Hotels, clinics, showrooms and offices need help at the front desk. Visitors wait to ask where a room is, and staff leave the desk to walk them there. The product is a self-driving reception and guide robot with a touch screen. It comes up to a visitor, answers spoken questions, shows details on the screen and leads the visitor to a stored place. The screen must be able to face the visitor who follows, and must suit both standing and seated people.

It works indoors on hard floors and short carpet, among the public, through ordinary doors and near open stairs. People will lean on it and poke it. It parks itself on an existing charging dock, which has two sprung contacts.

| Item | Target or limit |
|---|---|
| Volume | 1,500 a year |
| Length, width, height | at most 650 × 600 × 1,500 mm |
| Turning on the spot | within a 700 mm circle |
| Mass | at most 45 kg |
| Speed | at least 1.0 m/s |
| Running time | 12 h at a mean 45 W |
| Door thresholds | 20 mm, the usual limit in accessible buildings |
| Ramps | up to 5° |
| Downward stairs | halts before the edge from full speed |
| Emergency stop | to ISO 13850; standstill within 1 s |
| Screen | landscape, at least 12 inches |
| Finger push on the screen | 10 N anywhere, without it giving way |
| Guest leaning on the screen unit | 100 N downward, without damage |
| Dock contacts | 65 and 85 mm above the floor, up to 25 mm off the middle line; 24 V battery, 4 A |
| Works cost | at most €3,000 |
| Tooling | at most €400,000 |

The designer's answer:

**What the brief loads**

I plan on 37 kg and 1.2 m/s. Braking at 1.5 m/s² takes 37 × 1.5 = 56 N. A 5° ramp takes 37 × 9.81 × sin 5° = 32 N. Neither is much; thresholds, stairs and people leaning on a tall machine are harder.

**Turning within 700 mm**

With drive wheels near the tail, say 150 mm behind the middle, the nose would swing through a circle of about 890 mm. I put the two drive wheels on the middle line and a castor at each corner of a nearly round base. The farthest point is then the bumper, 295 mm from the centre, so the robot turns in 590 mm.

The wheels are bought 8-inch hub servos, 380 mm apart, rated at 6.5 N m. Braking needs 56 × 0.1015 / 2 = 2.8 N m from each. A separate motor and gearbox would take up the room where the battery lies.

**Keeping the drive wheels on the floor**

Six rigid wheels would leave the drive wheels hanging at a threshold. Each hub therefore rides on two 12 mm rods in ball bushes, from 13 mm down to 22 mm up, pressed down by two soft springs. At rest each spring is squeezed by 105 − 69 = 36 mm at 0.67 N/mm. The pair gives 48 N, and the wheel's own weight brings the tyre to about 89 N. Braking then asks for a grip of 56 / 178 = 0.31.

Stiffer springs would grip better but unload the castors, which keep the robot upright.

**The 20 mm threshold**

A 75 mm castor that meets a 20 mm step needs a push of 1.9 times its load. For one pair that is about 175 N, all that the tyres could give at a grip of 1. Larger castors would have to move inward to swivel inside the base, which costs stability. Instead, an acetal runner beside each castor slides up the edge first. It stands 6 mm above the floor and lifts the chassis by 14 mm, so the castor climbs only the last 6 mm.

**A spine instead of a strong skin**

A self-supporting shell would need thick walls and exact seams. A welded frame would need a jig and straightening. I stack laser-cut decks on steel posts and stand an 80 × 40 mm aluminium extrusion on them. Its four screw ports take M6 threads at both ends, so its machining is only sawing, drilling and tapping.

A sideways push of 40 N at the screen puts about 40 N m on the column's foot. Its screws are 26 mm apart that way, so each of the two in tension takes 40 / 0.026 / 2 = 770 N even without the gussets. The chassis plate is 3 mm steel, low down where weight helps. The decks above are 3 mm aluminium.

**Turning the screen to a follower**

The head pans from −90° to +180°, so it can look back while the base drives on. A finger at the edge of the glass gives 10 × 0.164 = 1.64 N m. A small stepper delivers 0.28 N m, so it can't drive the neck directly. A 16 to 100 tooth belt makes that 1.7 N m. It also sets the motor aside and leaves a 16 mm bore in the spindle for the cables. Pins limit the turn, so no slip ring is needed.

A 100 N lean on a front top corner, up to 187 mm from the pan axis, gives 18.7 N m. The two 6805 bearings stand 65 mm apart, so each takes about 290 N radially, and the upper one also takes the 100 N axially.

**Tilt that gives way**

A worm gear motor tilts the head from −5° to +40° and holds it without power. A worm can't be driven backward, so a guest leaning on the front top edge, up to 67 mm ahead of the axis, would put 6.7 N m into its teeth. A clutch between motor and head slips at 2.3 N m. The head then settles on a 5 mm stop pin at a radius of 19 mm, which sees at most about 350 N. The pin stands out 5.9 mm to the middle of the contact, which gives about 170 MPa in bending. The clutch also limits the motor's part in a pinch at the head's lower edge to 2.3 / 0.1275 = 18 N; the head's weight adds a few newtons.

**Seeing stairs in time**

From 1.2 m/s the robot needs 1.2² / (2 × 1.5) = 0.48 m, plus 0.06 m for a delay of 50 ms. Sensors that look straight down would see the edge too late. Two narrow beams look out through the lidar slot, dip by 20° and meet the floor 610 mm before the front castors. Three downward sensors cover turning on the spot and backing onto the dock.

**Pieces at 1,500 a year**

There are 42 moulded pieces. The tooling limit leaves about €9,500 for each, which points to aluminium tools and rules out die castings and stamping dies. Covers are ABS with 2.5 to 3 mm walls and draft. The head and neck shells are PC-ABS, the lenses polycarbonate and the bumper a soft elastomer. Skirt and base are split front and rear so that each half draws from its tool.

Brackets and decks are laser-cut and bent, which needs no tool of their own. The neck's metal parts are turned or machined, because they hold or align bearings.

**Power and cables**

The bought battery holds 24 × 30 = 720 Wh and lies low between the wheels. Its 42 cells of 5 Ah, staggered in six rows of seven, take up about 163 × 116 × 71 mm of the 200 × 130 × 120 mm case. The main loom and one camera cable climb the column. Fine, loose wires pass through the pan spindle and loop round the tilt axis. Dock strips, socket and switches sit on a panel fixed to the chassis, so the rear cover comes off without a wire.

The emergency stop cuts the head motors at once. The wheel drives brake for 0.8 s, and two relays in series drop after one second.

**Building and servicing**

Castors, wheels and lidar go onto the chassis plate first. The sensor deck follows with its column, then the boards, upper deck, loom and pan unit. The battery comes in from below, most covers after it, and the head near the end. The battery is unplugged behind the rear cover and comes out downward in its tray. The lidar also comes out downward.

**Check against the brief**

- Volume: every process suits 1,500 a year.
- Size: met, about 516 mm wide, or up to 600 mm with the castors moved out, 1,352 mm high at the worst tilt, and 560 mm long, or 585 mm with the head turned partly back and fully tilted.
- Turning circle: met, 590 mm; with the castors moved out, at most 2 × (295 + 42) = 674 mm.
- Mass: met, 37 kg, or up to 45 kg with ballast.
- Speed: met on the level, 1.2 m/s against 1.0. Down ramps it is missed, at 0.8 m/s. Stopping from 1.0 m/s in 0.8 s there takes 1.25 m/s², which acts like 2.1 m/s² on the level, just where castors lift. The low ballast named below must raise that limit; by how much has to be worked out and tested.
- Running time: met, 720 / 45 = 16 h with a new pack. A 25 Ah pack worn to 80% would give only 600 × 0.8 / 45 = 10.7 h; this one still gives 720 × 0.8 / 45 = 12.8 h. Over 12 h that leaves 3 W for the wheel brakes named under ramps, so their draw is to be tested.
- Thresholds: missed for want of a safe way back. The drive wheels can't climb 20 mm from rest on most floors, so the robot must arrive rolling. Stopped on a sill, it must back off and take another run, but its head cameras, 1.3 m up, look over a child close behind. It needs low sensors that watch the whole width behind the tail. Their places, windows and wiring have to be worked out, and both sills and sensors are to be tested.
- Ramps: missed for want of a holding brake. The torque is there, 1.6 N m a wheel, or 2.0 at 45 kg, against 6.5. Braking at 1.5 m/s² down a 5° ramp acts like 2.4 m/s² on the level, above the 2.1 at which castors lift, so down ramps, which are marked on its map, and for a metre before them, the controller holds the robot to 0.8 m/s and brakes at 1.0 m/s². That acts like 1.0 + 9.81 × sin 5° = 1.9 m/s² and takes 0.8 s; to be tested. There is no holding brake; when off, the shorted motors let it creep. Each drive wheel needs a spring-applied brake, which also keeps it standing after an emergency stop, with a hand release, so that a dead robot can be rolled off a person or out of a doorway. The brake's place at the hub, its lever and its wiring have to be worked out.
- Stairs: 0.54 m needed and 0.61 m seen; to be tested on dark and shiny floors.
- Emergency stop: missed on ramps, where the robot creeps on without wheel brakes. On the level, 0.8 s of braking by calculation; conformity to be tested.
- Screen: met, 14 inches.
- Standing and seated people: not shown. The screen's middle is about 1.2 m up and tilts from −5° to +40°; reading and reach are to be tried with both, and the touch keys kept low on the screen if seated people can't reach the top.
- Speech: six microphones and two speakers are built in; how well they serve in a noisy lobby is to be tested.
- Short carpet: not shown. The castors' drag and the runners, which stand only 6 mm above the floor and may brush the pile, are to be tested.
- Finger push: pan holds 1.7 N m against 1.64. In tilt, push and head weight come to about 2.2 N m against the clutch's 2.3. Both margins are thin and to be tested.
- Leaning: the clutch slips and the stop pin takes the load; to be tested.
- Dock: met, strips at 65 and 85 mm with 64 mm clear between their screw heads, 4 A.
- Works cost and tooling: not costed. Aluminium tools, laser-cut sheet, the sawn column and bought drives serve them, but both have to be priced against €3,000 and €400,000 before release.

The weakest point is a level push at screen height. I estimate that 17 to 21 N sideways lifts two castors and about 40 N tips the robot. A wider base would help but take up the room at doors. People will lean on it, so this need is missed: the castors must still move outward, in a base up to 600 mm wide, with low ballast up to 45 kg. Chassis, decks and base covers have to be drawn anew for that, and room found for the ballast. With the castors 42 mm farther out, about 40 × 45/37 × 170/128 = 65 N tips it, which a leaning person can still exceed; that is to be tested, and if the robot falls, the buyer must be asked for a wider or heavier base. Each pair of drive springs must then press with 89 × 45/37 − 41 = 67 N instead of 48, so that braking still asks for a grip of 67.5 / 216 = 0.31; sills are to be tested at 45 kg. The gap between head and neck also closes to about 2 mm at −5° and can catch a finger. The lever there is only about 32 mm, so the clutch still lets some 70 N through, and the head's weight adds to it; that pinch is to be tested. A soft gaiter must keep fingers out; how it folds between −5° and +40° has to be worked out, and its drag on the clutch is to be tested.

The model that follows doesn't yet have the low rear sensors, the wheel brakes, the wider base with its ballast and stronger springs, or the gaiter. Please hold its release until all of them are in, the open tests above are passed, and works cost and tooling are shown to be within their limits.

design.py (build123d, millimetres) builds the pieces and their assembly, and ends with product, the parts list, where each made piece names the folder of its shop programs. Its other words: bodies: what moves as one, the first standing still; joins: how the copies of a body hold; joints: a tree, each at 0 in the pose drawn; stops: copies that meet at the end of a range; couples: gears, screws, belts and cables; rolls: how it runs on the floor; springs: their two ends; order: each copy with the way it comes from, and how far; show: about six seconds of the product at work; along: threaded on before the wire is fixed; yearly: how many are made in a year; spec: the ratings, loads, sizes and flows of such a product; drives: what moves each axis; harnesses: wires and cables with their ends, holds and runs, cut to length. Part 1 of 5:

FILE: design.py
"""Wheeled reception and guide robot with a screen head. It faces -x; its left side is -y."""

import math
from functools import cache

from build123d import *


FAR = 1500
FRONT, SIDE, TOP = Plane.YZ, Plane.XZ, Plane.XY  # outlines are (u, v, corner radius); SIDE looks at the left side
SIDES = (-1, 1)
UP, DOWN, AHEAD, BEHIND, LEFT, RIGHT = (0, 0, 1), (0, 0, -1), (-1, 0, 0), (1, 0, 0), (0, -1, 0), (0, 1, 0)

# Mouldings
WALL = 3
THIN_WALL = 2.5
SEAM = 0.5  # gap between two shells
TAPE = 0.1  # bond line
DRAFT = math.tan(math.radians(0.7))
LEAN = math.tan(math.radians(1.8))  # draft of the skins at their parting
BOSS = (8, 3.3)  # outside and pilot for a 4.2 tapping screw
SMALL_BOSS = (6, 2.3)  # for a 2.9 tapping screw
WELL_D, WELL_WALL, WELL_FLOOR = 10, 2, 2.5  # pocket for a recessed screw
RIB, RIB_DEPTH = 1.4, 10  # thickness at the crest
PEG, PEG_HOLE = 2, 2.2  # locates a trim while its tape takes hold
CLEAR = {2: 2.4, 2.5: 2.9, 3: 3.4, 4: 4.5, 5: 5.5, 6: 6.6, 8: 9}  # clearance holes
SINK_D = 9  # countersink for ISO 10642 M4

# Base: half of its plan from nose to tail, and profiles as (z, inset at the ends, inset at the sides)
BASE_SEAM_X, BASE_HALF = 100, 254
PLAN_FRONT = [(-282, 0), (-275, 64), (-247, 130), (-207, 189), (-155, 231), (-110, 243), (-55, 248), (20, 251), (BASE_SEAM_X, BASE_HALF)]
PLAN_REAR = [(BASE_SEAM_X, BASE_HALF), (150, 236), (197, 187), (234, 127), (258, 65), (265, 0)]
BASE_FOOT, SLOT_LOW, SLOT_HIGH, HEM = 32, 178, 211, 305
LEDGE = ((295, 2, 4), (311, 28, 30))
LEDGE_W = 17
LOWER = ((25, -4, -4), (79, -9, -3), (84, -3, -2), (173, 1, 0), (185, 11, 10))
RING = ((205, 18, 0), (258, 0, 2), *LEDGE)
FLANK = ((25, 0, -4), (205, 0, 0), *LEDGE)
BUMPER_T = 4
BUMPER = [(-320, 34), (-150, 34), (-152, 53, 6), (-174, 77, 8), (-320, 77)]
BUMPER_Z, BUMPER_STUDS, STUD_D, BARB_D = 55, (0, 85, 150, 220), 5, 6.6  # barbed studs that button it to the cover
ARCH = [(-104, BASE_FOOT), (-102, 64, 10), (-40, 172), (-26, 200, 20), (0, 207, 30), (104, 210, 16), (126, 170), (180, 64, 10), (182, BASE_FOOT)]
ARCH_INSIDE = [(-84, 20), (-38, 91, 20), (-20, 160, 30), (-4, 184, 20), (100, 189, 12), (160, 64, 10), (162, 20)]
SIDE_LIGHT = [(-98, 66, 2), (-72, 66, 3), (-49, 101, 4), (-51, 120), (-35, 152, 2), (-40, 164, 2), (-64, 126)]
SIDE_LIGHT_WINDOW = [(-90, 70, 2), (-75, 70, 2), (-55, 102, 2), (-66, 108, 2)]
ARCH_PEGS, SIDE_LIGHT_PEGS = [(-90, 44), (36, 197), (171, 50)], [(-57, 122), (-45, 145)]
TAIL_LIGHT = [(125, 180, 3), (198, 180, 3), (198, 196, 3), (125, 196, 3)]
TAIL_WINDOW, TAIL_WINDOW_AT, TAIL_LIGHT_KEYS = (36, 9), (208, 188), (169, 188)  # two keys locate the lens in its window
SENSOR_RECESS = [(68, 281, 6), (91, 257, 10), (300, 257), (300, 330)]
SENSOR_RECESS_END = [(-320, 240), (-176, 240), (-160, 262), (-140, 297), (-140, 330), (-320, 330)]
RANGE_WINDOW = [(108, 273, 4), (172, 273, 4), (172, 289, 4), (108, 289, 4)]
SLIT_MOUTH = (-281, [(53, 226, 9), (53, 251, 9)])  # x, half outline
SLIT_THROAT = (-258, [(44, 240, 3), (44, 248, 3)])
CAMERA_FACE = Plane((-259, 0, 150), x_dir=(0, 1, 0), z_dir=(1, 0, -0.2))  # floor of the low camera's notch, leaning back
BEZEL = [(37, -25, 10), (54, 27, 5)]
BEZEL_W, BEZEL_T, WINDOW_T = 4.5, 4, 1.5
NOTCH_FLOOR = [(38, -27, 10), (63, 45)]
NOTCH_MOUTH = (-34, [(50, -36, 14), (104, 45)])
DOCK_PAD_X = 256  # face of the dock panel, which stands on the chassis in a window of the rear cover
DOCK_PAD = [(58, 52, 8), (58, 186, 8)]
DOCK_LIP, DOCK_GAP, DOCK_RIM = 2, 1, 7

# Skirt and torso: rows of z, front, back, half width, fullness, share of the hem's facets
BODY = [(290, 296, 272, 259, 0.06, 1), (345, 240, 223, 217, 0.06, 0.9), (405, 194, 183, 181, 0.06, 0.7), (480, 161, 149, 150, 0.06, 0.4),
        (570, 135, 122, 124, 0.06, 0.1), (660, 122, 107, 111, 0.07, 0), (750, 119, 102, 108, 0.08, 0), (860, 123, 104, 111, 0.09, 0),
        (990, 129, 115, 118, 0.09, 0), (1120, 131, 135, 125, 0.09, 0)]
FACETS = (0, 0.008, -0.02, 0, 0.03, 0.005, 0)  # from the nose to the side, every 15 degrees
BODY_SEAM_X, BODY_STEPS = 2, 18
SKIRT_SINK = 3.5  # the skirt lies this far under apron and side shells
SKIRT_TOP = 706
SKIRT_NOTCH = [(-72, 720), (-56, 699), (-44, 699), (-26, 651, 4), (32, 651, 4), (42, 699), (56, 699), (72, 720)]
SKIRT_RIBS = {20: 690, 80: 640, 140: 430}  # y and top of the ribs inside each half
LAP, LIP, LAP_PLAY = 5, 1.4, 0.2  # the rear half's tongue lies between the front half's lip and its clips
LAP_CLIPS, CLIP_L, CLIP_H = (325, 400, 480, 560, 635), 44, 2.2
APRON = [(86, 393, 38), (91, 590), (89, 703), (57, 727), (57, 760)]
APRON_SCREWS = [(s * y, z) for y, z in ((52, 440), (62, 670)) for s in SIDES]  # from inside the skirt
APRON_GROOVE = [(66, 408, 26), (70, 520)]
GROOVE_W, GROOVE_DEPTH, GROOVE_TOP = 4, 1.4, 472
CHEST = [(75, 737, 26), (84, 895), (87, 1000), (87, 1150)]
CHEST_SINK, CHEST_REVEAL = 2, 17
CHEST_TOP = [(120, 600), (120, 1016), (60, 1004, 300), (0, 1002)]
VISOR = [(57, 942, 24), (86, 972), (120, 972), (120, 1030)]
VISOR_T = 1.6
VISOR_WINDOW = [(48, 958, 5), (48, 988, 5)]
EMBLEM = [(0, 862, 5), (17, 885, 11), (13, 897, 6), (4, 897, 3), (0, 895), (-4, 897, 3), (-13, 897, 6), (-17, 885, 11)]
EMBLEM_DOME = ((-46, 0, 885), 80)  # centre and radius of its face
VISOR_PEGS, EMBLEM_PEGS = [(s * 64, 985) for s in SIDES], [(0, 872), (0, 888)]
WAIST_EDGE = [(-200, 692), (-76, 692), (-46, 696, 6), (-29, 647, 8), (36, 647, 8), (46, 696, 6), (76, 692), (200, 692), (200, 1200), (-200, 1200)]
GRILLE_X, GRILLE_Z, GRILLE_SLOTS = -10, 659, 6
WAIST_GROOVES, WAIST_GROOVE_DEPTH = [(-60, 60, 667, 669), (6.5, 8, 640, 668), (11, 28, 660, 661.5), (11, 28, 654.5, 656)], 0.8  # from x to x and z to z: seams over and behind the grille, and two flutes
SOCKET_Y = 96  # floor of the recess in which the arm lies
SOCKET = [(-62, 706, 22), (-4, 704, 30), (56, 836, 60), (60, 1029, 8), (-44, 990, 40), (-53, 795, 100), (-64, 752, 30)]

# Shoulders
DECK_Z, DECK_SLOPE, DECK_TOP = 1076, 0.33, 1094  # the deck at x = 0, and its flat at the neck
DECK_RIM = (86, 110, 88, 0.12)  # front, back, half width, fullness
CREASE_Z, CREASE_SLOPE = 1044, 0.29
CREASE_RIM = (129, 127, 123, 0.095)
DECK_HALF, DECK_RIM_SLOPE = 87, 0.315
DECK_EAR = [(-98, DECK_HALF), (-86, 95), (-76, 95), (-54, DECK_HALF)]  # the seam kinks outward round each end of the collar
DECK = Plane((0, 0, DECK_Z), x_dir=(1, 0, DECK_SLOPE), z_dir=(-DECK_SLOPE, 0, 1))
DECK_PLATE = [(-88, -80, 62), (56, -81, 10), (56, 81, 10), (-88, 80, 62)]
DECK_SLITS = [(-18, 22), (-33, 15), (-48, 8)]  # place along the deck, and length
DECK_PLATE_T = 1
COLLAR_SLOTS, COLLAR_SPAN, COLLAR_BOW = 23, 84, 0.1  # lit slots, the degrees that they cover, and how far each bows for its length
NECK_SEAT_D, NECK_SEAT_Z, NECK_HOLE = 68, 1104, 52
MIC_X, MIC_CIRCLE, MIC_PORT = -26, 64, 1.5  # along the deck

# Arms
ARM_SPLIT_Y, ARM_BOSS_Y, ARM_LINER_T = 124, 108, 1
ARM = [(-76, 716, 14), (-24, 704, 18), (-4, 733), (47, 842, 60), (49, 1024, 8), (-32, 982, 22), (-33, 860, 60), (-77, 752, 30)]
ARM_ROOT = [(-56, 718, 14), (-22, 711, 16), (-6, 736), (44, 842, 60), (46, 1017, 8), (-29, 979, 22), (-30, 860, 60), (-57, 754, 30)]
ARM_CROWN = [(690, -52, 132), (775, -28, 140), (860, 4, 142), (950, 9, 142), (1040, 11, 140)]  # z, x and y of the outer face's ridge
ARM_CROWN_R = 130
ELBOW = [(-120, 852), (-30, 856), (14, 866, 50), (56, 848), (120, 848)]
WRIST = [(-120, 778), (-76, 752), (-40, 728, 60), (0, 726), (120, 726)]
ARM_SCREWS = {"upper": [(14, 965), (12, 890)], "fore": [(2, 830), (-28, 765)], "cap": [(-48, 723), (-31, 721)]}

# Head, in its own frame: origin on the tilt axis, x toward the back, z up the screen
TILT_X, TILT_Z, TILT_POSE = 59, 1230, 20
TILT_RANGE = (-5, 40)
HEAD_W, HEAD_H, HEAD_R, HEAD_MID = 335, 235, 22, -10
FACE_X, HEAD_SEAM_X, HEAD_BACK_X = -58, -53, -31
HEAD_BEVEL, HEAD_STEP = 5, 0.5  # round the back, set off from the flank by a fine step
HEAD_PINHOLE, PINHOLE_D = (-47, -31), 3  # in the left flank
GLASS_T, GLASS_RIM, GLASS_ROOM, GASKET_T = 1.5, 3.3, 1.1, 1
LCD = (316, 188, 4)
LCD_MID = -14
EYES = (43, 65)  # y of the two cameras
EYE_Z, ANTENNA_Y = 93, 110
LEDGE_BACK_X = FACE_X + GLASS_T + GASKET_T + THIN_WALL
HEAD_SCREWS = [(y, z) for y in (-135, -85, 85, 135) for z in (-116, 93)]
HOOD = [(HEAD_BACK_X, 78, -46, 70, 22), (0, 70, -40, 58, 22), (22, 62, -32, 42, 20), (35, 55, -20, 27, 14), (39, 48, -10, 16, 8)]  # x, half width, low, high, radius
HOOD_SCREWS, HOOD_GATE = [(-24, 50), (24, 50)], (0, HOOD[0][3] - 1.6)
NECK_OPENING = (144, 74)  # lays the computer's socket open while the hood is off

# Neck
PAN_X, PAN_RANGE = 76, (-90, 180)
BARREL_R, COWL_FOOT, COWL_EDGE = 32, 1105.5, 4
COWL_SETBACK, COWL_BROW_R = 2.5, 25  # the front flank falls back toward its top, clear of the lowered head; the brow goes round the cheeks
TILT_STOP_R, TILT_PIN, TILT_OVERRUN = 19, (5, 12), 8.5  # the pin meets its notch 1 degree past each limit, with the head still clear of neck and shoulders
PIN_FIT = 0.03  # stop pins sit in holes reamed so much under

# Stock sheet, with its inner bend radius
PLATE, GAUGE_14, GAUGE_16, STRIP_T = 3.04, 1.9, 1.52, 0.76
BEND_R = {PLATE: 4, GAUGE_14: 2, GAUGE_16: 1.6, STRIP_T: 0.8}
CLINCH_HOLE, LARGE_CLINCH_HOLE, STANDOFF_HOLE = 5.4, 6.4, 4.2  # M4 and M5 clinch nuts, M3 clinch standoff
GROMMET_HOLE, DRIVER_HOLE = 30, 10

# Chassis and decks
CHASSIS_Z, SENSOR_DECK_Z, UPPER_POST_L = 100, 218, 75
CHASSIS_TOP, SENSOR_DECK_TOP = CHASSIS_Z + PLATE, SENSOR_DECK_Z + PLATE
UPPER_DECK_Z = SENSOR_DECK_TOP + UPPER_POST_L
UPPER_DECK_TOP = UPPER_DECK_Z + PLATE
POST_D, POST_L, POST_THREAD, POST_EDGE = 12.7, SENSOR_DECK_Z - CHASSIS_TOP, 14, 0.5
NOSE_X, TAIL_X, FLANK_Y, FLANGE_ROOT = -228, 215, 240, 8  # faces that the covers are screwed to
BUMPER_X, BUMPER_PLATE_HALF, BUMPER_PLATE_FOOT = -268, 72, 24  # the nose bracket's plate backs the bumper; its foot is the skid that ends a forward tip
BUMPER_RIBS = {24: BUMPER_X - 0.2, 66: BUMPER_X - 0.2, 170: -203, 205: -173}  # y and crest of the front cover's ribs, which bear on that plate and on the chassis' edge
CHASSIS = [(BUMPER_X + FLANGE_ROOT, 70, 6), (NOSE_X + FLANGE_ROOT, 78, 4), (NOSE_X + FLANGE_ROOT, 142, 10), (-188, 192, 30), (-138, FLANK_Y - FLANGE_ROOT, 40), (134, FLANK_Y - FLANGE_ROOT, 30), (192, 178, 30), (TAIL_X - FLANGE_ROOT, 145, 20)]
SENSOR_DECK = [(NOSE_X + FLANGE_ROOT, 128, 10), (-184, 188, 30), (-134, 228, 40), (60, 242), (112, 242, 10), (148, 226, 30), (190, 182, 30), (TAIL_X - FLANGE_ROOT, 145, 20)]
UPPER_DECK = [(NOSE_X + FLANGE_ROOT, 78, 4), (-172, 96, 10), (-160, 190, 20), (-110, 218, 30), (110, 218, 30), (180, 160, 30), (205, 70, 30)]
NOSE_BRACKET = [(BUMPER_X + FLANGE_ROOT, 80, 4), (NOSE_X + FLANGE_ROOT, 80, 2), (NOSE_X + FLANGE_ROOT, 130, 2), (-206, 130, 4)]
NOSE_SCREWS = [(x, s * y) for x, y in ((-248, 56), (-214, 37)) for s in SIDES]
CASTORS = [(x, s * y) for x, y in ((-172, 128), (156, 124)) for s in SIDES]  # as far out as they can swivel inside the covers
LOWER_POSTS = [(x, s * y) for x, y in ((-76, 106), (194, 62)) for s in SIDES]  # a hand passes before the rear pair to the pack's plugs
UPPER_POSTS = [(x, s * y) for x, y in ((-124, 196), (120, 125)) for s in SIDES]
RISER_GROMMETS = [(-76, 0), (56, 0)]
DECK_GROMMETS = RISER_GROMMETS + [(x, s * y) for x, y in ((0, 58), (172, 96)) for s in SIDES]
FRONT_COVER_SCREWS = [(s * 105, z) for s in SIDES for z in (128, 156)]
BUMPER_SCREWS = [(s * 46, BUMPER_Z) for s in SIDES]
RING_SCREWS = [(s * 82, 238) for s in SIDES]
HEM_SCREWS = [(s * 55, 318) for s in SIDES]
REAR_COVER_SCREWS = [(s * 100, z) for s in SIDES for z in (122, 238)]
DOCK_PANEL_SCREWS = [(s * 42, z) for s in SIDES for z in (122, 168)]
WHEEL_COVER_SCREWS = [(20, 122), (95, 122), (58, 168)]
WHEEL_COVER_TAB = [(5, 90), (110, 90), (110, 130, 8), (68, 178, 8), (48, 178, 8), (5, 130, 8)]
RING_SIDE_SCREWS = [(88, 238), (88, 280)]
SKIRT_SIDE_X, SKIRT_SIDE_Z = 12, (346, 482)
STAY_W, STAY_FOOT_Y, STAY_TOP_Z = 16, 180, 536
RING_TAB_DEPTH, STAY_DEPTH = WALL + 0.4, WALL + 0.5  # of these flat strips under the curved skins

# Wheels and their springing
WHEEL_D, WHEEL_W, TRACK = 203, 50, 380
AXLE_D, AXLE_FLAT, AXLE_END_Y = 17, 7.5, 121
STATOR_D, STATOR_W, STATOR_TEETH, MAGNETS, RIM_D = 142, 24, 27, 30, 168
CARRIER = (116, 32, 40)
CARRIER_Y, CARRIER_Z, CARRIER_STEP = 138, WHEEL_D / 2 + AXLE_FLAT, 10
GUIDE_DEPTH, ROD_WAY = 28, 14  # seat of a ball bush, and the hole in its floor
CLAMP, CLAMP_GAP, CLAMP_SCREWS = (46, 32, 23), 0.5, (31, 16)
ROD_D, ROD_X, ROD_PLAY = 12, 42, 0.01  # h6
WHEEL_TRAVEL = (-13, 22)  # a 20 mm sill takes 11 of the droop under the castors and 20 of the rise under the wheel; the foot of a 6 degree ramp takes 8.5
TYRE_WINDOW = (112, WHEEL_W + 8)  # in the sensor deck: clears the tyre at a rise of 30
STOP_RING, BUMP_STOP = (ROD_D - 0.2, 22, 3), (ROD_D - 0.2, 20, 18)  # rubber, stretched onto the rod
WHEEL_BEARING = (17, 35, 10)  # 6003
SPRING_WIRE, SPRING_D, SPRING_COILS, SPRING_FREE = 1.8, 26, 11, 105
SPRING_Z = CARRIER_Z + CARRIER[2]
SPRING_L = SENSOR_DECK_Z - SPRING_Z
DAMPER, DAMPER_WELL = (12, 65), (13, 32)  # its tube, and the hole in the carrier that it stands in
DAMPER_ROD, DAMPER_END, DAMPER_SLIDE = 4, (8, 8), (20, 50)  # the rod's tapped end; its length in the tube at rest, and pushed home
DAMPER_Z = SPRING_Z - DAMPER_WELL[1]
DAMPER_L = SENSOR_DECK_Z - DAMPER_Z

# Sill runners. One beside each castor lifts the chassis by 14, so the castor climbs only the last 6 of a 20 mm sill, at a grip of 0.51
RUNNER = [(-66, 23, 3), (0, 4.5, 30), (49, 23, 3), (49, 46, 3), (-66, 46, 3)]  # about the swivel axis; the long ramp points outward
RUNNER_T, RUNNER_INSET = 8, 68  # its bracket's face lies so far inside the swivel axis, clear of the wheel's sweep
RUNNER_BRACKET, RUNNER_BRACKET_Z = (50, 28), 25  # width and foot; lower end
RUNNER_HOLES, RUNNER_HOLE_Z, RUNNER_FOOT_HOLE = 32, 34, 20

# Battery, sensors and ports of the base
BATTERY, BATTERY_Z, BATTERY_PAD, PAD_SIZE = (200, 130, 120), 42, 3, (44, 110)
BAY_END, BAY_SIDE = BATTERY[0] / 2 + BATTERY_PAD, BATTERY[1] / 2 + 1  # inside of tray and strap
BATTERY_SCREWS, STRAP_SCREWS = ([(u * x, s * 80) for u in SIDES for s in SIDES] for x in (62, 40))
STRAP_TOP = BATTERY_Z + BATTERY[2] + BATTERY_PAD + GAUGE_16
LIDAR_X, LIDAR_Z, LIDAR_HOLES = -170, 141, 44
LIDAR_FEET = [(LIDAR_X + x, s * 51) for x in (-20, 20) for s in SIDES]
LOW_CAMERA, CHEST_CAMERA, CAMERA_HOLES = (62, 25, 20), (90, 25, 25), 45
LOW_CAMERA_BACK = CAMERA_FACE.offset(WALL + 1 + LOW_CAMERA[2])
CAMERA_FEET = [(-222, s * 15) for s in SIDES]
DROP_SENSORS = [(-130, -208), (-130, 208), (192, 0)]  # these look straight down, for turning on the spot and backing onto the dock
DROP_HOLES, DROP_WINDOW = 26, 12
# The stair sensors look through the middle of the lidar slot and meet the floor 610 before the front castors; from 1.2 m/s the robot stands within 540, with 50 ms of delay
STAIR_X, STAIR_Y, STAIR_DIP = -110, 152, 20  # the bracket's bend, and the degrees by which the beam dips
STAIR_NOTCH = (120, 28)  # the beam's way through the sensor deck
STAIR_BRACKET, STAIR_EYE, STAIR_FOOT_HOLES = (26, 36, 25), 15, (19, 16)  # foot, width and leaning leg; the window's place up the leg
RANGE_SENSOR, RANGE_AIM, RANGE_HOLES, RANGE_LIFT = (-205, 118), 32, 20, 50
SCANNER_X, SCANNER_HOLES = -212, 50
SLOT_FLOOR_POSTS = [(x, s * y) for x, y in ((-208, 68), (-172, 184)) for s in SIDES]
SLOT_FLOOR_Z = CHASSIS_TOP + 70
SLOT_FLOOR_TOP = SLOT_FLOOR_Z + WALL
TYRE_BOW_X, TYRE_BOW_Y, TYRE_BOW_R = -97, 206, 30  # slot wall and slot floor are bowed round the tyre at its full rise
SLOT_WALL = [(-34, 243), (-80, 236, 20), (TYRE_BOW_X, TYRE_BOW_Y, TYRE_BOW_R), (-112, 130, 60), (-128, 0)]
SLOT_FLOOR_LAP = 2  # the floor reaches so far under the wall at the bow
SLOT_FLOOR_EDGE = [(-126, 20), (-108, 130), (TYRE_BOW_X + SLOT_FLOOR_LAP, TYRE_BOW_Y, TYRE_BOW_R), (-77, 232), (-40, 238)]  # its rear edge
SLOT_WALL_SCREWS = [(x, s * y) for x, y in ((-106, 72), (-85, 178)) for s in SIDES]
STRIP_L, STRIP_W, STRIP_Z, STRIP_SCREWS, STRIP_TAB = 90, 12, (65, 85), 70, 12
SWITCH_AT, JACK_AT, RECEIVER_AT, FREEWHEEL_AT = (-18, 128), (18, 128), (0, 106), (0, 162)
SWITCH_HOLE, JACK_HOLE, RECEIVER_HOLE = 20.2, 12.2, 10
GUARD = (26, 8)  # bore and height of the collar that keeps knocks off the freewheel switch

# Column and what it carries
COLUMN_X, COLUMN, COLUMN_WALL, COLUMN_TOP = -8, (80, 40), 6, 957
COLUMN_PORTS, COLUMN_SIDE_HOLES, COLUMN_THREAD = (66, 26), 36, 20
COLUMN_SCREWS = [(COLUMN_X + u * COLUMN_PORTS[0] / 2, v * COLUMN_PORTS[1] / 2) for u in SIDES for v in SIDES]
GUSSET, GUSSET_HOLE = (60, 34), 23
BRACKET_DEPTH, BRACKET_H, BRACKET_HOLES = 36, 36, 18
CHEST_X, BACK_X = (COLUMN_X + s * (COLUMN[0] / 2 + BRACKET_DEPTH) for s in SIDES)
LEVELS = {CHEST_X: (610, 790, 920), BACK_X: (580, 760, 890)}  # one bracket for the skirt, two for the torso
CHEST_Y, BACK_Y, TAB_Y, TAB_T = 46, 36, 58, 2  # a driver passes the column's boards to the chest screws
STOP_X, STOP_Z, STOP_HOLE = 97, 825, 22.3  # panel hole of a 22 mm stop button
SPEAKER, SPEAKER_HOLES = (60, 60, 62), 72
VOICE, VOICE_HOLES, MODULE_Z = (70, 76, 16), 88, 852
SHOULDER_TOP = COLUMN_TOP + PLATE
CHEST_CAMERA_X = -100

# Pan and tilt drives
PAN_POST_L, LEAD_IN = 60, 0.4
PAN_PLATE_Z = SHOULDER_TOP + PAN_POST_L
PAN_PLATE_TOP = PAN_PLATE_Z + PLATE
PAN_POSTS = [(x, s * 52) for x in (-62, 64) for s in SIDES]
DECK_SCREWS = [(x, s * 58) for x in (-42, 30) for s in SIDES]
PAN_BEARING, TILT_BEARING = (25, 37, 7), (8, 16, 5)  # 6805 and 688
PAN_BEARING_Z = (1024, 1089)
HOUSING_D, HOUSING_FLANGE, HOUSING_PILOT, HOUSING_SCREW_R = 50, (64, 8), (44, 2.5), 28
HOUSING_TOP = PAN_BEARING_Z[1] + PAN_BEARING[2]
SPINDLE_FOOT, SPINDLE_BORE, SPINDLE_FLANGE_Z, SPINDLE_PILOT = 991, 16, 1099.5, 20
PAN_STOP_R, PAN_PIN, PAN_OVERRUN = 21.75, (4, 10), 13  # the pins meet 2.5 degrees past each limit
PAN_STOPS = (PAN_RANGE[0] - PAN_OVERRUN, PAN_RANGE[1] + PAN_OVERRUN)
PULLEY_Z, PULLEY_HUB, BELT_Z, RING_H = 1000.5, 7, 1012, 7
RING_Z = PULLEY_Z - RING_H
READER_Y, READER_HOLES = -28, 34
YOKE_Z, YOKE_FOOT, YOKE_SCREWS, CHEEK_SCREWS = 1108, (36, 60, 15), (26, 20), 11
CHEEK_DOWEL, CHEEK_DOWELS = (3, 10), 26  # two in each cheek put the tilt bearings on one axis
CHEEK_Y, CHEEK_T, CHEEK_SCREW_Z = YOKE_FOOT[1] / 2, 6.35, 1117
NECK_LEAN = 8  # the tilt motor hangs toward the pan axis
COWL_SCREWS = [(70, 1140), (66, 1170)]
EAR_Y, EAR_R = 41, 21
HUB_D, HUB_T, HUB_PILOT, HUB_SCREW_R, HUB_SCREW_START = 30, 4, 14, 11.5, TILT_POSE + 60
CLUTCH_D, CLUTCH_T, LINING_T = 25, 3, 1
DISC_BORE, DISC_T, DISC_FITTED = 12.2, 0.7, 0.95  # DIN 2093 C 25, 1.6 high when free
CAP_D, CAP_FLOOR, CAP_BORE, CAP_SCREW_R = 40, 2, 16, 16.5
CAP_ROOM = LINING_T + CLUTCH_T + DISC_FITTED
TILT_BRACKET_SCREWS = [(s * 24, z) for s in SIDES for z in (-12, 12)]
HEAD_FRAME_X, HEAD_FRAME_T, HEAD_WELL_FLOOR = -45.5, PLATE, 3
HEAD_FRAME_BACK = HEAD_FRAME_X + HEAD_FRAME_T
COMPUTER, COMPUTER_AT, COMPUTER_HOLES = (96, 70, 8), (104, 8), (88, 62)

# Boards: size, then the pitch of their screws
BOARD_T, BOARD_STANDOFF = 1.6, 10
POWER_BOARD, POWER_BOARD_AT = ((104, 148), (94, 138)), (134, 0)
CHASSIS_BOARD, CHASSIS_BOARD_AT = ((76, 120), (66, 110)), (-142, 0)
WHEEL_BOARD, WHEEL_BOARD_Y = ((110, 80), (100, 70)), 118
NECK_BOARD = ((76, 96), (COLUMN_SIDE_HOLES, 86))
TILT_BOARD, TILT_BOARD_HOLES, TILT_BOARD_GAP = (38, 30), 29, 6
MIC_BOARD = (76, 40)
LAMP, LAMP_HOLES = (80, 18), 70
SIDE_LAMP = Plane((-73, -238, 88), x_dir=(-0.5, 0, -0.866), z_dir=(0, -1, 0))  # face of the left side light's board
TAIL_LAMP = Plane((156, -188, SENSOR_DECK_Z - 20), x_dir=(1, 1, 0), z_dir=(0, 0, -1))
COLLAR_LAMP_X, COLLAR_LAMP_HOLES, COLLAR_LAMP_LIFT = -82, 104, 35  # the collar board stands over the chest camera, with its lamps straight under the slots
COLLAR_BOARD, COLLAR_LAMPS = [(-33, 36, 60), (-19, 73, 4), (6, 73, 3)], 6

# Standard parts: head diameter and height by thread
HEADS = {"ISO7380": {3: (5.7, 1.65), 4: (7.6, 2.2), 5: (9.5, 2.75), 6: (10.5, 3.3), 8: (14, 4.4)}, "ISO4762": {4: (7, 4), 6: (10, 6)},
         "ISO10642": {4: (8.96, 0)}, "TAPPING": {2.9: (5.5, 2.4), 4.2: (8, 3.5)}}
STUD_L, UNIT_THREAD, FOOT_T, TIE_MOUNT_H = 6, 6, 3, 3.6
ON_FACE = (Align.CENTER, Align.CENTER, Align.MIN)

# Swivel castor, bought
CASTOR_D = 75  # wheel diameter
CASTOR_W = 25  # tread width
CASTOR_H = 100  # total height, floor to plate top
CASTOR_PL = 60  # plate length
CASTOR_PW = 60  # plate width
CASTOR_PT = 2.5  # plate thickness
CASTOR_HX = 48  # bolt holes apart, along the plate's length
CASTOR_HY = 48  # bolt holes apart, along its width
CASTOR_HOLE = 6.3  # bolt hole
CASTOR_OFF = 24  # axle behind the swivel axis
CASTOR_HUB = 32  # hub length, between the fork's legs
CASTOR_AXLE = 8  # axle bolt
CASTOR_T = 2.5  # fork sheet thickness
CASTOR_RACE = 42  # diameter of the swivel bearing
CASTOR_RH = 9  # height of the swivel bearing

# Stop button, bought
ESTOP_D = 22  # threaded body in the hole
ESTOP_COLLAR = 29.5  # collar diameter
ESTOP_COLLAR_H = 11  # collar height
ESTOP_HEAD = 40  # mushroom head diameter
ESTOP_HEAD_H = 19  # head height
ESTOP_RISE = 39  # head's top above the panel
ESTOP_TRAVEL = 5  # travel to the latch
ESTOP_PANEL = WALL  # panel thickness that it is drawn for
ESTOP_MAX_PANEL = 5  # thickest panel
ESTOP_NUT = 29  # fixing ring diameter
ESTOP_NUT_H = 6  # fixing ring height
ESTOP_DEEP = 47  # depth behind the panel's front
ESTOP_BLOCK_W = 10  # width of one contact block
ESTOP_BLOCK_L = 38  # length of the contact blocks
ESTOP_BLOCKS = 2  # contact blocks side by side
ESTOP_SCREW = 5.5  # head of a terminal screw, turned from behind

# Power switch, bought
ROCKER_HOLE = 20  # hole in the panel
ROCKER_BEZEL = 23  # bezel's diameter
ROCKER_LIP = 2  # bezel's height above the panel
ROCKER_PANEL_MIN = 0.8  # thinnest panel
ROCKER_PANEL_MAX = 2.5  # thickest panel
ROCKER_DEPTH = 14  # body behind the panel's front, without terminals
ROCKER_BALL = 16.6  # rocker's diameter
ROCKER_TIP = 10  # rocker's tilt to either side
ROCKER_TABS = [(0, -3.5), (0, 3.5)]  # terminals' places
ROCKER_TAB = 4.8  # terminals' width
ROCKER_TAB_T = 0.8  # terminals' thickness
ROCKER_TAB_L = 8  # terminals' length

# Charge socket, bought
INLET_PIN = 2.45  # centre pin
INLET_MOUTH = 6.3  # opening for the plug
INLET_FLANGE = 13.8  # flange diameter
INLET_FLANGE_H = 2  # flange height
INLET_NECK = 12  # major diameter of the neck's thread
INLET_FLATS = 11  # across the neck's two flats
INLET_LEN = 14  # neck length behind the panel's front
INLET_DEEP = 10  # depth that the plug enters
INLET_PANEL = THIN_WALL  # panel thickness as drawn
INLET_NUT = 14  # nut, across flats
INLET_NUT_H = 4.3  # nut height
INLET_TAGS = [[0, 0], [0, -4], [0, 4]]  # solder tags, as [x, y]: centre pin, sleeve, switch
INLET_TAG = [2.2, 0.4, 4.5]  # tag: width, thickness, length

# Tilt motor, bought
WORM_BOX_L = 58  # gearbox length
WORM_BOX_W = 40  # gearbox width
WORM_BOX_H = 33  # gearbox height
WORM_END = 18  # from the shaft to the gearbox's far end
WORM_MOTOR = 31.5  # motor diameter
WORM_MOTOR_L = 52  # motor length
WORM_SHAFT = 8  # output shaft's diameter
WORM_OUT = 15  # shaft beyond the mounting face
WORM_FLAT = 7  # shaft across its flat
WORM_FLAT_L = 12  # length of the flat
WORM_BOSS = 13  # diameter of the bush round the shaft
WORM_BOSS_H = 1  # height of that bush
WORM_HX = 48  # fixing holes, along the gearbox
WORM_HY = 30  # fixing holes, across
WORM_SCREW = 4  # fixing thread, metric coarse
WORM_DEEP = 6  # depth of the thread

# Pan motor, bought
STEPPER_S = 42.3  # side of the square flange
STEPPER_L = 40  # body length behind the flange's face
STEPPER_P = 31  # pitch of the four screw holes
STEPPER_HOLE = 3  # thread of the screw holes
STEPPER_DEEP = 4.5  # depth of the screw hole
STEPPER_PILOT = 22  # centring boss's diameter
STEPPER_PH = 2  # centring boss's height
STEPPER_D = 5  # shaft diameter
STEPPER_SL = 24  # shaft's length from the flange's face
STEPPER_FLAT = 4.5  # from the flat, or the keyway's floor, to the shaft's far side; equal to D if round
STEPPER_CUT = 5  # width of the flat or keyway
STEPPER_CL = 15  # length of the flat or keyway from the shaft's end
STEPPER_FRONT = 8  # front end cap's thickness
STEPPER_REAR = 9  # rear end cap's thickness
STEPPER_CH = 4.5  # chamfer of the four corners
STEPPER_WIRE = 1.2  # lead's outer diameter

# Motor pulley, bought
PINION_TEETH = 16  # teeth
PINION_OD = 9.68  # diameter over the teeth
PINION_DEPTH = 0.75  # groove depth
PINION_TOP = 1.3  # groove width at the mouth
PINION_BOT = 1.12  # groove width at the bottom
PINION_ROUND = 0.5  # groove corner radius
PINION_FACE = 7  # width between the flanges
PINION_FD = 13  # flange diameter
PINION_FT = 1  # flange thickness
PINION_HUB = 13  # hub diameter
PINION_HUBL = 6  # hub length
PINION_L = 15  # length overall
PINION_BORE = 5  # bore, H8
PINION_SCREW = 3  # set screw thread
PINION_SCREWL = 3  # set screw length
PINION_SOCKET = 1.5  # hexagon key across flats

# Pan belt, bought
BELT_PITCH = 2  # tooth pitch
BELT_W = 6  # belt width
BELT_TEETH = 127  # teeth in the whole loop
BELT_BACK = 0.376  # back of the belt, outside the pitch line
BELT_PLD = 0.254  # land between the teeth, inside the pitch line
BELT_TOOTH = [[0.216, 0.706], [0.481, 0.471], [0.68, 0]]  # half a tooth's outline: along the belt from its middle, depth below the land
BELT_N1 = PINION_TEETH  # teeth of pulley 1
BELT_N2 = 100  # teeth of pulley 2
BELT_C = 63.26  # distance between the pulleys' axes

# Circlip, bought
CIRCLIP_T = 1.2  # ring thickness
CIRCLIP_LUG = 4.4  # height of the lugs, across the ring
CIRCLIP_B = 3  # ring's width opposite the gap
CIRCLIP_HOLE = 2  # plier holes
CIRCLIP_WIDE = 4  # width of a lug, along the ring
CIRCLIP_GROOVE = 23.9  # groove diameter
CIRCLIP_GAP = 4.2  # gap between the lugs, fitted

# Linear ball bush, bought
GUIDE_D = 21  # outer diameter
GUIDE_L = 57  # length, with two sets of balls
GUIDE_SPAN = 46  # over the retaining ring grooves
GUIDE_RING = 1.3  # groove width
GUIDE_ROOT = 20  # groove diameter


# ---------------------------------------------------------------- outlines and skins

def both(half):
    """A whole outline from its half on the + side."""
    return [*half, *[(-p[0], *p[1:]) for p in reversed(half) if p[0]]]


def flipped(points):
    return [(-p[0], *p[1:]) for p in reversed(points)]


def rect(u0, u1, v0, v1, radius=0):
    return [(u0, v0, radius), (u1, v0, radius), (u1, v1, radius), (u0, v1, radius)]


def corners(points):
    """Each corner of an outline, the ways to its two neighbours, and its radius."""
    spots = [Vector(*p[:2]) for p in points]
    for k, (here, p) in enumerate(zip(spots, points)):
        yield here, (spots[k - 1] - here).normalized(), (spots[(k + 1) % len(spots)] - here).normalized(), p[2] if len(p) > 2 else 0


def grown(points, by):
    """The outline moved outward."""
    hand = math.copysign(1, sum(a[0] * b[1] - a[1] * b[0] for a, b in zip(points, [*points[1:], points[0]])))
    moved = []
    for here, back, on, radius in corners(points):
        first, second = Vector(-back.Y, back.X) * hand, Vector(on.Y, -on.X) * hand
        spot = here + (first + second) * by / (1 + first.dot(second))
        moved.append((spot.X, spot.Y, radius and max(radius + by * math.copysign(1, on.cross(back).Z * hand), 0.8)))
    return moved


def outline(plane, points):
    """The face inside an outline with rounded corners."""
    runs = []
    for here, back, on, radius in corners(points):
        half = math.radians(back.get_angle(on)) / 2
        if radius:
            leg, crest = radius / math.tan(half), radius / math.sin(half) - radius
            runs.append((here + back * leg, here + (back + on).normalized() * crest, here + on * leg))
        else:
            runs.append((here,))
    edges = []
    for run, following in zip(runs, [*runs[1:], runs[0]]):
        edges += [Edge.make_three_point_arc(*run)] if len(run) == 3 else []
        edges.append(Edge.make_line(run[-1], following[0]))
    face = Face(Wire(edges))
    return plane * (face if face.normal_at().Z > 0 else -face)


def prism(plane, points, start=-FAR, end=FAR):
    return Solid.extrude(outline(plane.offset(start), points), plane.z_dir * (end - start))


def taper(plane, *levels):
    """A drafted solid through (height, outline) levels."""
    return Solid.make_loft([outline(plane.offset(h), points).outer_wire() for h, points in levels], ruled=True)


def arc_of(half, lean, steps, rise=0.0):
    """A spline from one side round an end to the other. half runs from the end to the side, where it leans in by the draft."""
    points = [*[Vector(p.X, -p.Y, p.Z) for p in half[:0:-1]], *half]
    run = [sum(steps[:k]) for k in range(len(half))]
    way = math.copysign(1, half[0].X - half[-1].X)
    pace = (half[-1] - half[-2]).length / steps[-1]
    ends = [Vector(s * way, lean, s * way * rise).normalized() * pace for s in (1, -1)]
    return Edge.make_spline(points, ends, parameters=[*[-t for t in run[:0:-1]], *run], scale=False)


def base_hoop(z, at_ends, at_sides):
    edges = []
    for plan in (PLAN_FRONT, PLAN_REAR[::-1]):
        spots = [Vector(x, y, z) for x, y in plan]
        way = math.copysign(1, plan[0][0])
        normals = [Vector(way, 0), *[(b - a).normalized().cross(Vector(0, 0, way)) for a, b in zip(spots, spots[2:])], Vector(0, 1)]
        half = [p - n * (at_sides + (at_ends - at_sides) * abs(n.X)) for p, n in zip(spots, normals)]
        edges.append(arc_of(half, LEAN, [(b - a).length for a, b in zip(spots, spots[1:])]))
    return Wire(edges)


@cache
def base(profile, depth=0.0):
    """The base's skin of that profile, so far under its surface."""
    slopes = [Vector(b[0] - a[0], a[1] - b[1]).normalized() for a, b in zip(profile, profile[1:])]
    hoops = []
    for (z, at_ends, at_sides), below, above in zip(profile, [slopes[0], *slopes], [*slopes, slopes[-1]]):
        shift = (below + above) * depth / (1 + below.dot(above))
        hoops.append(base_hoop(z + shift.Y, at_ends + shift.X, at_sides + shift.X))
    return Solid.make_loft(hoops, ruled=True)


@cache
def base_core(at_ends, at_sides, start):
    """What lies inside the plan, from a height upward."""
    return Solid.extrude(Face(base_hoop(start, at_ends, at_sides)), (0, 0, 200))


def rim_point(turn, reach, half, full, facet=0.0):
    """x and y of a body section, turn degrees from the end that lies at x = reach."""
    t = math.radians(turn)
    swell = 1 + full * math.sin(2 * t) ** 2 + facet
    return BODY_SEAM_X + (reach - BODY_SEAM_X) * math.cos(t) * swell, half * math.sin(t) * swell


def body_hoop(z, front, back, half, full, facets=0.0, slope=0.0):
    edges = []
    for reach in (-front, back):
        spots = [rim_point(15 * k, reach, half, full, facets * facet) for k, facet in enumerate(FACETS)]
        edges.append(arc_of([Vector(x, y, z + slope * x) for x, y in spots], LEAN * min(max((SKIRT_TOP + 150 - z) / 150, 0), 1), [1] * 6, slope))
    return Wire(edges)


def body_row(z):
    """The row of BODY at any height, on a smooth curve through the given ones."""
    k = min(max(sum(row[0] <= z for row in BODY) - 1, 0), len(BODY) - 2)
    share = (z - BODY[k][0]) / (BODY[k + 1][0] - BODY[k][0])

    def parabola(middle):
        rows = BODY[min(max(middle, 1), len(BODY) - 2) - 1:][:3]
        weights = [math.prod((z - other[0]) / (row[0] - other[0]) for other in rows if other is not row) for row in rows]
        return [sum(w * row[i] for w, row in zip(weights, rows)) for i in range(1, 6)]

    return [a + (b - a) * share for a, b in zip(parabola(k), parabola(k + 1))]


@cache
def body(depth=0.0):
    """The skin of skirt and torso, so far under its surface."""
    hoops = []
    for k in range(BODY_STEPS + 1):
        z = BODY[0][0] + (BODY[-1][0] - BODY[0][0]) * (k / BODY_STEPS) ** 1.15
        row, above = body_row(z), body_row(z + 1)
        hoops.append(body_hoop(z, *[row[i] - depth * math.hypot(1, above[i] - row[i]) for i in range(3)], *row[3:]))
    return Solid.make_loft(hoops)


@cache
def crown(depth=0.0):
    """The shoulders' chamfer and the deck, so far under their surface."""
    top, crease = (DECK_Z, *DECK_RIM, 0, DECK_SLOPE), (CREASE_Z, *CREASE_RIM, 0, CREASE_SLOPE)
    low, high = ([a + (b - a) * share for a, b in zip(top, crease)] for share in (1.6, -0.3))
    drop = depth * 1.45
    cone = Solid.make_loft([body_hoop(low[0], *low[1:]).moved(Pos(Z=-450)), body_hoop(low[0] - drop, *low[1:]), body_hoop(high[0] - drop, *high[1:])], ruled=True)
    knee = (DECK_TOP - DECK_Z) / DECK_SLOPE
    return cone & prism(SIDE, grown([(-250, 400), (250, 400), (250, DECK_TOP), (knee, DECK_TOP), (-250, DECK_Z - 250 * DECK_SLOPE)], -depth))


@cache
def torso(depth=0.0):
    return body(depth) & crown(depth)


@cache
def arm(depth=0.0):
    """The left arm's outer half, so far under its surface."""
    flanks = taper(SIDE, *[(ARM_SPLIT_Y + h, grown(ARM, -inset - depth * 1.2)) for h, inset in ((-4, -0.2), (3, 0.15), (20, 11))])
    ridge = [Wire.make_circle(ARM_CROWN_R - depth, Plane((x, ARM_CROWN_R - y, z), x_dir=(0, 1, 0))) for z, x, y in ARM_CROWN]
    return flanks & Solid.make_loft(ridge)


def spot_on(skin, x, z):
    """The seat for a screw in a skin's left side at x, z."""
    point, normal = min(skin.find_intersection_points(Axis((x, 0, z), (0, -1, 0))), key=lambda hit: hit[0].Y)
    return Plane(point, z_dir=(0, normal.Y, normal.Z))


def end_of(skin, y, z, way=-1):
    """x of a skin's front, or its back, at y, z."""
    return way * max(way * point.X for point, _ in skin.find_intersection_points(Axis((0, y, z), BEHIND)))


def other_side(plane):
    return Plane((plane.origin.X, -plane.origin.Y, plane.origin.Z), x_dir=(-plane.x_dir.X, plane.x_dir.Y, -plane.x_dir.Z), z_dir=(plane.z_dir.X, -plane.z_dir.Y, plane.z_dir.Z))


def seats(plane, height, points, way=1):
    """Planes at these points of a plane, facing along its normal or against it."""
    return [Plane(plane.from_local_coords((u, v, height)), x_dir=plane.x_dir, z_dir=plane.z_dir * way) for u, v in points]


def cones(planes, d, start=0.0, length=80, draft=DRAFT):
    return [Solid.make_cone(d / 2, d / 2 + draft * length, length, p.offset(start)) for p in planes]


def pins(planes, d, start, end):
    return [Solid.make_cylinder(d / 2, end - start, p.offset(start)) for p in planes]


def bosses(planes, skin, size=BOSS, length=50):
    """Cored screw bosses from their seats out to the skin."""
    tubes = [post - pilot for post, pilot in zip(cones(planes, size[0], 0, length), cones(planes, size[1], 0, length, -DRAFT * 0.75))]
    return [tube & skin for tube in tubes]

def blade(crest, root, middle):
    """The drafted section of a rib."""
    foot = RIB / 2 + abs(root - crest) * DRAFT
    return [(crest, middle - RIB / 2), (crest, middle + RIB / 2), (root, middle + foot), (root, middle - foot)]


def peg_holes(plane, points, d=PEG_HOLE):
    """Through the left side, or through the front."""
    return bores(plane, points, d, *((200, 270) if plane == SIDE else (-140, -80)))


def pegs(plane, points, root, tip):
    """Pegs that reach from one skin down to another."""
    return [(pin & root) - tip for pin in peg_holes(plane, points, PEG)]


def well_walls(planes, skin):
    return [cone & skin for cone in cones(planes, WELL_D + 2 * WELL_WALL)]


def well_rooms(planes, screw=4):
    return [room + hole for room, hole in zip(cones(planes, WELL_D, WELL_FLOOR), pins(planes, CLEAR[screw], -1, WELL_FLOOR + 1))]


def sunk_holes(planes):
    """Countersunk M4 holes at the left-hand seats, and their mirror images."""
    cone, left = (SINK_D - CLEAR[4]) / 2, [plane for plane in planes if plane.origin.Y < 0]
    holes = [Solid.make_cone(CLEAR[4] / 2, SINK_D / 2 + 1, cone + 1, p.offset(-cone)) + hole for p, hole in zip(left, pins(left, CLEAR[4], -8, -cone))]
    return holes + [hole.mirror(SIDE) for hole in holes]


# ---------------------------------------------------------------- base covers

def camera_notch(wall=0.0):
    return taper(CAMERA_FACE, (wall, grown(both(NOTCH_FLOOR), wall * 0.8)), (NOTCH_MOUTH[0], grown(both(NOTCH_MOUTH[1]), wall * 1.2)))


def behind_front_cover():
    return prism(SIDE, grown([(ARCH[0][0], -50), *ARCH[:4], (ARCH[3][0], 400), (400, 400), (400, -50)], SEAM))


def bumper_ribs():
    ribs = []
    for y, crest in BUMPER_RIBS.items():
        low, root = BASE_FOOT + 4, crest - 40
        edge = [(crest, low), (crest, CHASSIS_Z - 10)] if y < BUMPER_PLATE_HALF else [(crest - 22, low), (crest, CHASSIS_Z - 6), (crest, CHASSIS_Z + 10), (crest - 26, 160)]
        ribs += [prism(TOP, blade(crest, root, s * y)) & prism(SIDE, [(root, low), *edge, (root, edge[-1][1])]) & base(LOWER, WALL / 2) for s in SIDES]
    return ribs


@cache
def stud_seats():
    """The flats inside the cover on which the bumper's barbs bear."""
    return [Plane((round(end_of(base(LOWER, WALL), abs(y) + STUD_D, BUMPER_Z)) + 1, y, BUMPER_Z), z_dir=AHEAD) for y in sorted({s * y for y in BUMPER_STUDS for s in SIDES})]


def make_front_cover():
    with BuildPart() as cover:
        add(base(LOWER))
        add([camera_notch(), behind_front_cover()], mode=Mode.SUBTRACT)
        add((base(LOWER, WALL) + base_core(6, 5, 165)) - camera_notch(WALL), mode=Mode.SUBTRACT)
        extrude(outline(FRONT, rect(-300, 300, BASE_FOOT, SLOT_LOW)), -FAR, mode=Mode.INTERSECT)
        extrude(outline(FRONT, rect(-33, 33, 138, 166, 5)), -FAR, mode=Mode.SUBTRACT)
        add(bosses(seats(FRONT, NOSE_X, FRONT_COVER_SCREWS, -1) + seats(FRONT, BUMPER_X, BUMPER_SCREWS, -1), base(LOWER, WALL / 2)))
        add(bumper_ribs())
        add([pad & base(LOWER, WALL / 2) for pad in cones(stud_seats(), STUD_D + 4, length=16)])
        add(cones(stud_seats(), STUD_D + 0.2, -1, 20), mode=Mode.SUBTRACT)
    return cover.part


def make_bumper():
    with BuildPart() as bumper:
        add(base(LOWER, -BUMPER_T))
        extrude(outline(SIDE, BUMPER), FAR, both=True, mode=Mode.INTERSECT)
        add(base(LOWER, -TAPE), mode=Mode.SUBTRACT)
        add([shank & base(LOWER, -BUMPER_T / 2) for shank in pins(stud_seats(), STUD_D, 0, 26)])
        add([Solid.make_cone(STUD_D / 2 - 0.7, BARB_D / 2, STUD_D, seat.offset(-STUD_D)) for seat in stud_seats()])
    return bumper.part


def make_camera_bezel():
    with BuildPart() as bezel:
        add(taper(TOP, (0, both(BEZEL)), (-BEZEL_T, grown(both(BEZEL), -0.8))))
        add(taper(TOP, (0, grown(both(BEZEL), -BEZEL_W)), (-BEZEL_T, grown(both(BEZEL), 0.8 - BEZEL_W))), mode=Mode.SUBTRACT)
    return bezel.part


def make_camera_window():
    with BuildPart() as window:
        extrude(outline(TOP, grown(both(BEZEL), -BEZEL_W - 0.3)), WINDOW_T)
    return window.part


def slit(wall=0.0):
    return taper(FRONT, (SLIT_THROAT[0] + wall, grown(both(SLIT_THROAT[1]), wall * 0.8)), (SLIT_MOUTH[0], grown(both(SLIT_MOUTH[1]), wall * 1.1)))


def sensor_recess(lap=0.0):
    return prism(FRONT, grown(both(SENSOR_RECESS), lap)) & prism(SIDE, grown(SENSOR_RECESS_END, lap))


@cache
def ring_side_seats():
    low, high = (spot_on(base(RING), x, z).origin for x, z in RING_SIDE_SCREWS)
    left = [Plane(point, z_dir=Vector(BEHIND).cross(high - low)) for point in (low, high)]
    return [*left, *map(other_side, left)]


def make_base_ring(drilled=True):
    with BuildPart() as ring:
        add(base(RING))
        extrude(outline(SIDE, rect(-400, BASE_SEAM_X - SEAM / 2, SLOT_HIGH, 400)), FAR, both=True, mode=Mode.INTERSECT)
        add(base(RING, WALL) - slit(WALL), mode=Mode.SUBTRACT)
        add([slit(), sensor_recess(), base_core(LEDGE_W - 2, LEDGE_W, 280)], mode=Mode.SUBTRACT)
        extrude(outline(FRONT, grown(both(SLIT_THROAT[1]), -1)), -FAR, mode=Mode.SUBTRACT)
        add(bosses(seats(FRONT, NOSE_X, RING_SCREWS, -1), base(RING, WALL / 2)))
        if drilled:
            add(sunk_holes(ring_side_seats()), mode=Mode.SUBTRACT)
    return ring.part


def make_sensor_band():
    with BuildPart() as band:
        add(base(RING, WALL + 2 * TAPE))
        add(sensor_recess(lap=7), mode=Mode.INTERSECT)
        add([base(RING, WALL + THIN_WALL), base_core(LEDGE_W + 3, LEDGE_W + 5, 280)], mode=Mode.SUBTRACT)
        for window in (RANGE_WINDOW, flipped(RANGE_WINDOW)):
            extrude(outline(FRONT, grown(window, -2.5)), -FAR, mode=Mode.SUBTRACT)
    return band.part


@cache
def make_left_range_window():
    with BuildPart() as window:
        add(base(RING, WALL - 1.6))
        extrude(outline(FRONT, flipped(RANGE_WINDOW)), -FAR, mode=Mode.INTERSECT)
        add(base(RING, WALL), mode=Mode.SUBTRACT)
    return window.part


def before_rear_cover():
    return prism(SIDE, grown([(-400, -50), (ARCH[-1][0], -50), *ARCH[:-5:-1], (-400, ARCH[-4][1])], SEAM)) + prism(SIDE, rect(-400, BASE_SEAM_X + SEAM / 2, 100, 400))


def dock_pad(wall=0.0):
    return taper(FRONT, (DOCK_PAD_X - wall, grown(both(DOCK_PAD), wall * 0.7)), (DOCK_PAD_X + 14, grown(both(DOCK_PAD), wall + 6)))


def make_rear_cover():
    wells = seats(FRONT, TAIL_X, REAR_COVER_SCREWS)
    with BuildPart() as cover:
        add(base(FLANK))
        add([before_rear_cover(), dock_pad(), base_core(LEDGE_W - 2, LEDGE_W, 280)], mode=Mode.SUBTRACT)
        split(bisect_by=TOP.offset(BASE_FOOT))
        add(base(FLANK, WALL) - dock_pad(THIN_WALL), mode=Mode.SUBTRACT)
        add(well_walls(wells, base(FLANK, WALL / 2)))
        add(well_rooms(wells), mode=Mode.SUBTRACT)
        with BuildSketch(FRONT):
            add(outline(TOP, grown(both(DOCK_PAD), -DOCK_LIP)))
            with Locations(*[(s * TAIL_WINDOW_AT[0], TAIL_WINDOW_AT[1]) for s in SIDES]):
                RectangleRounded(*TAIL_WINDOW, 3)
        extrude(amount=FAR, mode=Mode.SUBTRACT)
    return cover.part


def dock_tray(depth=0.0, past=0.0):
    """The dock panel with its rim, so far under its surface."""
    edge = grown(both(DOCK_PAD), -DOCK_LIP - DOCK_GAP - depth * 0.8)
    return taper(FRONT, (DOCK_PAD_X - DOCK_RIM - past, edge), (DOCK_PAD_X - depth, grown(edge, -DOCK_RIM * LEAN)))


def dock_wells():
    return seats(FRONT, TAIL_X, DOCK_PANEL_SCREWS)


def make_dock_panel():
    """Carries strips, socket, switches and receiver, so that no wire goes to the rear cover."""
    guard = seats(FRONT, DOCK_PAD_X, [FREEWHEEL_AT])
    with BuildPart() as panel:
        add(dock_tray())
        add(dock_tray(THIN_WALL, 1), mode=Mode.SUBTRACT)
        add(cones(dock_wells(), WELL_D + 2 * WELL_WALL, length=DOCK_PAD_X - TAIL_X - 1))
        add(cones(guard, GUARD[0] + 2 * WELL_WALL, length=GUARD[1], draft=-LEAN))
        add([*well_rooms(dock_wells()), *cones(guard, GUARD[0], draft=LEAN)], mode=Mode.SUBTRACT)
        with BuildSketch(FRONT):
            for at, d in ((SWITCH_AT, SWITCH_HOLE), (FREEWHEEL_AT, SWITCH_HOLE), (RECEIVER_AT, RECEIVER_HOLE), (JACK_AT, JACK_HOLE)):
                with Locations(at):
                    Circle(d / 2)
            with Locations(*[(s * STRIP_SCREWS / 2, z) for s in SIDES for z in STRIP_Z]):
                Circle(CLEAR[3] / 2)
            with Locations(*[(STRIP_L / 2, z) for z in STRIP_Z]):
                RectangleRounded(5, 9, 1)
        extrude(amount=FAR, mode=Mode.SUBTRACT)
    return panel.part


@cache
def make_left_tail_light():
    with BuildPart() as light:
        add(base(FLANK, -THIN_WALL))
        add(taper(SIDE, (170, grown(TAIL_LIGHT, 100 * DRAFT)), (270, TAIL_LIGHT)), mode=Mode.INTERSECT)
        add(base(FLANK, -TAPE), mode=Mode.SUBTRACT)
        low, high = (TAIL_WINDOW_AT[1] + s * (TAIL_WINDOW[1] / 2 - 0.2) for s in SIDES)
        add([(prism(SIDE, rect(x - RIB / 2, x + RIB / 2, low, high), 0) & base(FLANK, -THIN_WALL / 2)) - base(FLANK, WALL / 2) for x in TAIL_LIGHT_KEYS])
    return light.part


@cache
def make_left_wheel_cover():
    wells = seats(SIDE, FLANK_Y, WHEEL_COVER_SCREWS)
    with BuildPart() as cover:
        add(base(FLANK))
        extrude(outline(SIDE, ARCH), FAR, mode=Mode.INTERSECT)
        add(base(FLANK, WALL), mode=Mode.SUBTRACT)
        add(well_walls(wells, base(FLANK, WALL / 2)))
        add(well_rooms(wells) + peg_holes(SIDE, ARCH_PEGS), mode=Mode.SUBTRACT)
        extrude(outline(SIDE, SIDE_LIGHT_WINDOW), FAR, mode=Mode.SUBTRACT)
        add(bosses(seats(SIDE_LAMP, 0, [(s * LAMP_HOLES / 2, 0) for s in SIDES]), base(FLANK, WALL / 2), SMALL_BOSS))
    return cover.part


@cache
def make_left_wheel_arch():
    with BuildPart() as arch:
        add(base(FLANK, -THIN_WALL))
        extrude(outline(SIDE, ARCH), FAR, mode=Mode.INTERSECT)
        add(base(FLANK, -TAPE), mode=Mode.SUBTRACT)
        extrude(outline(SIDE, ARCH_INSIDE), FAR, mode=Mode.SUBTRACT)
        extrude(outline(SIDE, SIDE_LIGHT_WINDOW), FAR, mode=Mode.SUBTRACT)
        add(peg_holes(SIDE, SIDE_LIGHT_PEGS), mode=Mode.SUBTRACT)
        add(pegs(SIDE, ARCH_PEGS, base(FLANK, -THIN_WALL / 2), base(FLANK, 2)))
    return arch.part


@cache
def make_left_side_light():
    with BuildPart() as light:
        add(base(FLANK, -THIN_WALL - 2))
        extrude(outline(SIDE, SIDE_LIGHT), FAR, mode=Mode.INTERSECT)
        add(base(FLANK, -THIN_WALL - TAPE), mode=Mode.SUBTRACT)
        add(pegs(SIDE, SIDE_LIGHT_PEGS, base(FLANK, -THIN_WALL - 1), base(FLANK, -SEAM)))
    return light.part


def slot_back(depth=0.0):
    """What lies behind the lidar slot's back wall."""
    line = [(100, -SLOT_WALL[0][1] - 20), *[(p[0], -p[1], *p[2:]) for p in SLOT_WALL[:-1]], (*SLOT_WALL[-1], 200), *SLOT_WALL[-2::-1], (100, SLOT_WALL[0][1] + 20)]
    return taper(TOP, (SLOT_LOW - 20, grown(line, 0.5 - depth)), (SENSOR_DECK_Z - depth, grown(line, -1 - depth)))


def make_slot_wall():
    with BuildPart() as wall:
        add(slot_back())
        extrude(outline(SIDE, rect(-300, SLOT_WALL[0][0] - 2, SLOT_FLOOR_TOP, 300)), FAR, both=True, mode=Mode.INTERSECT)
        add([slot_back(THIN_WALL), slot_back(22).moved(Pos(Z=30))], mode=Mode.SUBTRACT)
        with Locations(*[(x, y, SENSOR_DECK_Z) for x, y in SLOT_WALL_SCREWS + plan_of(STAIR_SEATS, STAIR_FEET)]):  # its screws, and the ends of the stair brackets'
            Hole(CLEAR[3] / 2)
    return wall.part


# ---------------------------------------------------------------- skirt

def panel_seats(x, levels):
    y, way = (BACK_Y, 1) if x > 0 else (CHEST_Y, -1)
    return seats(FRONT, x, [(s * y, z) for z in levels for s in SIDES], way)
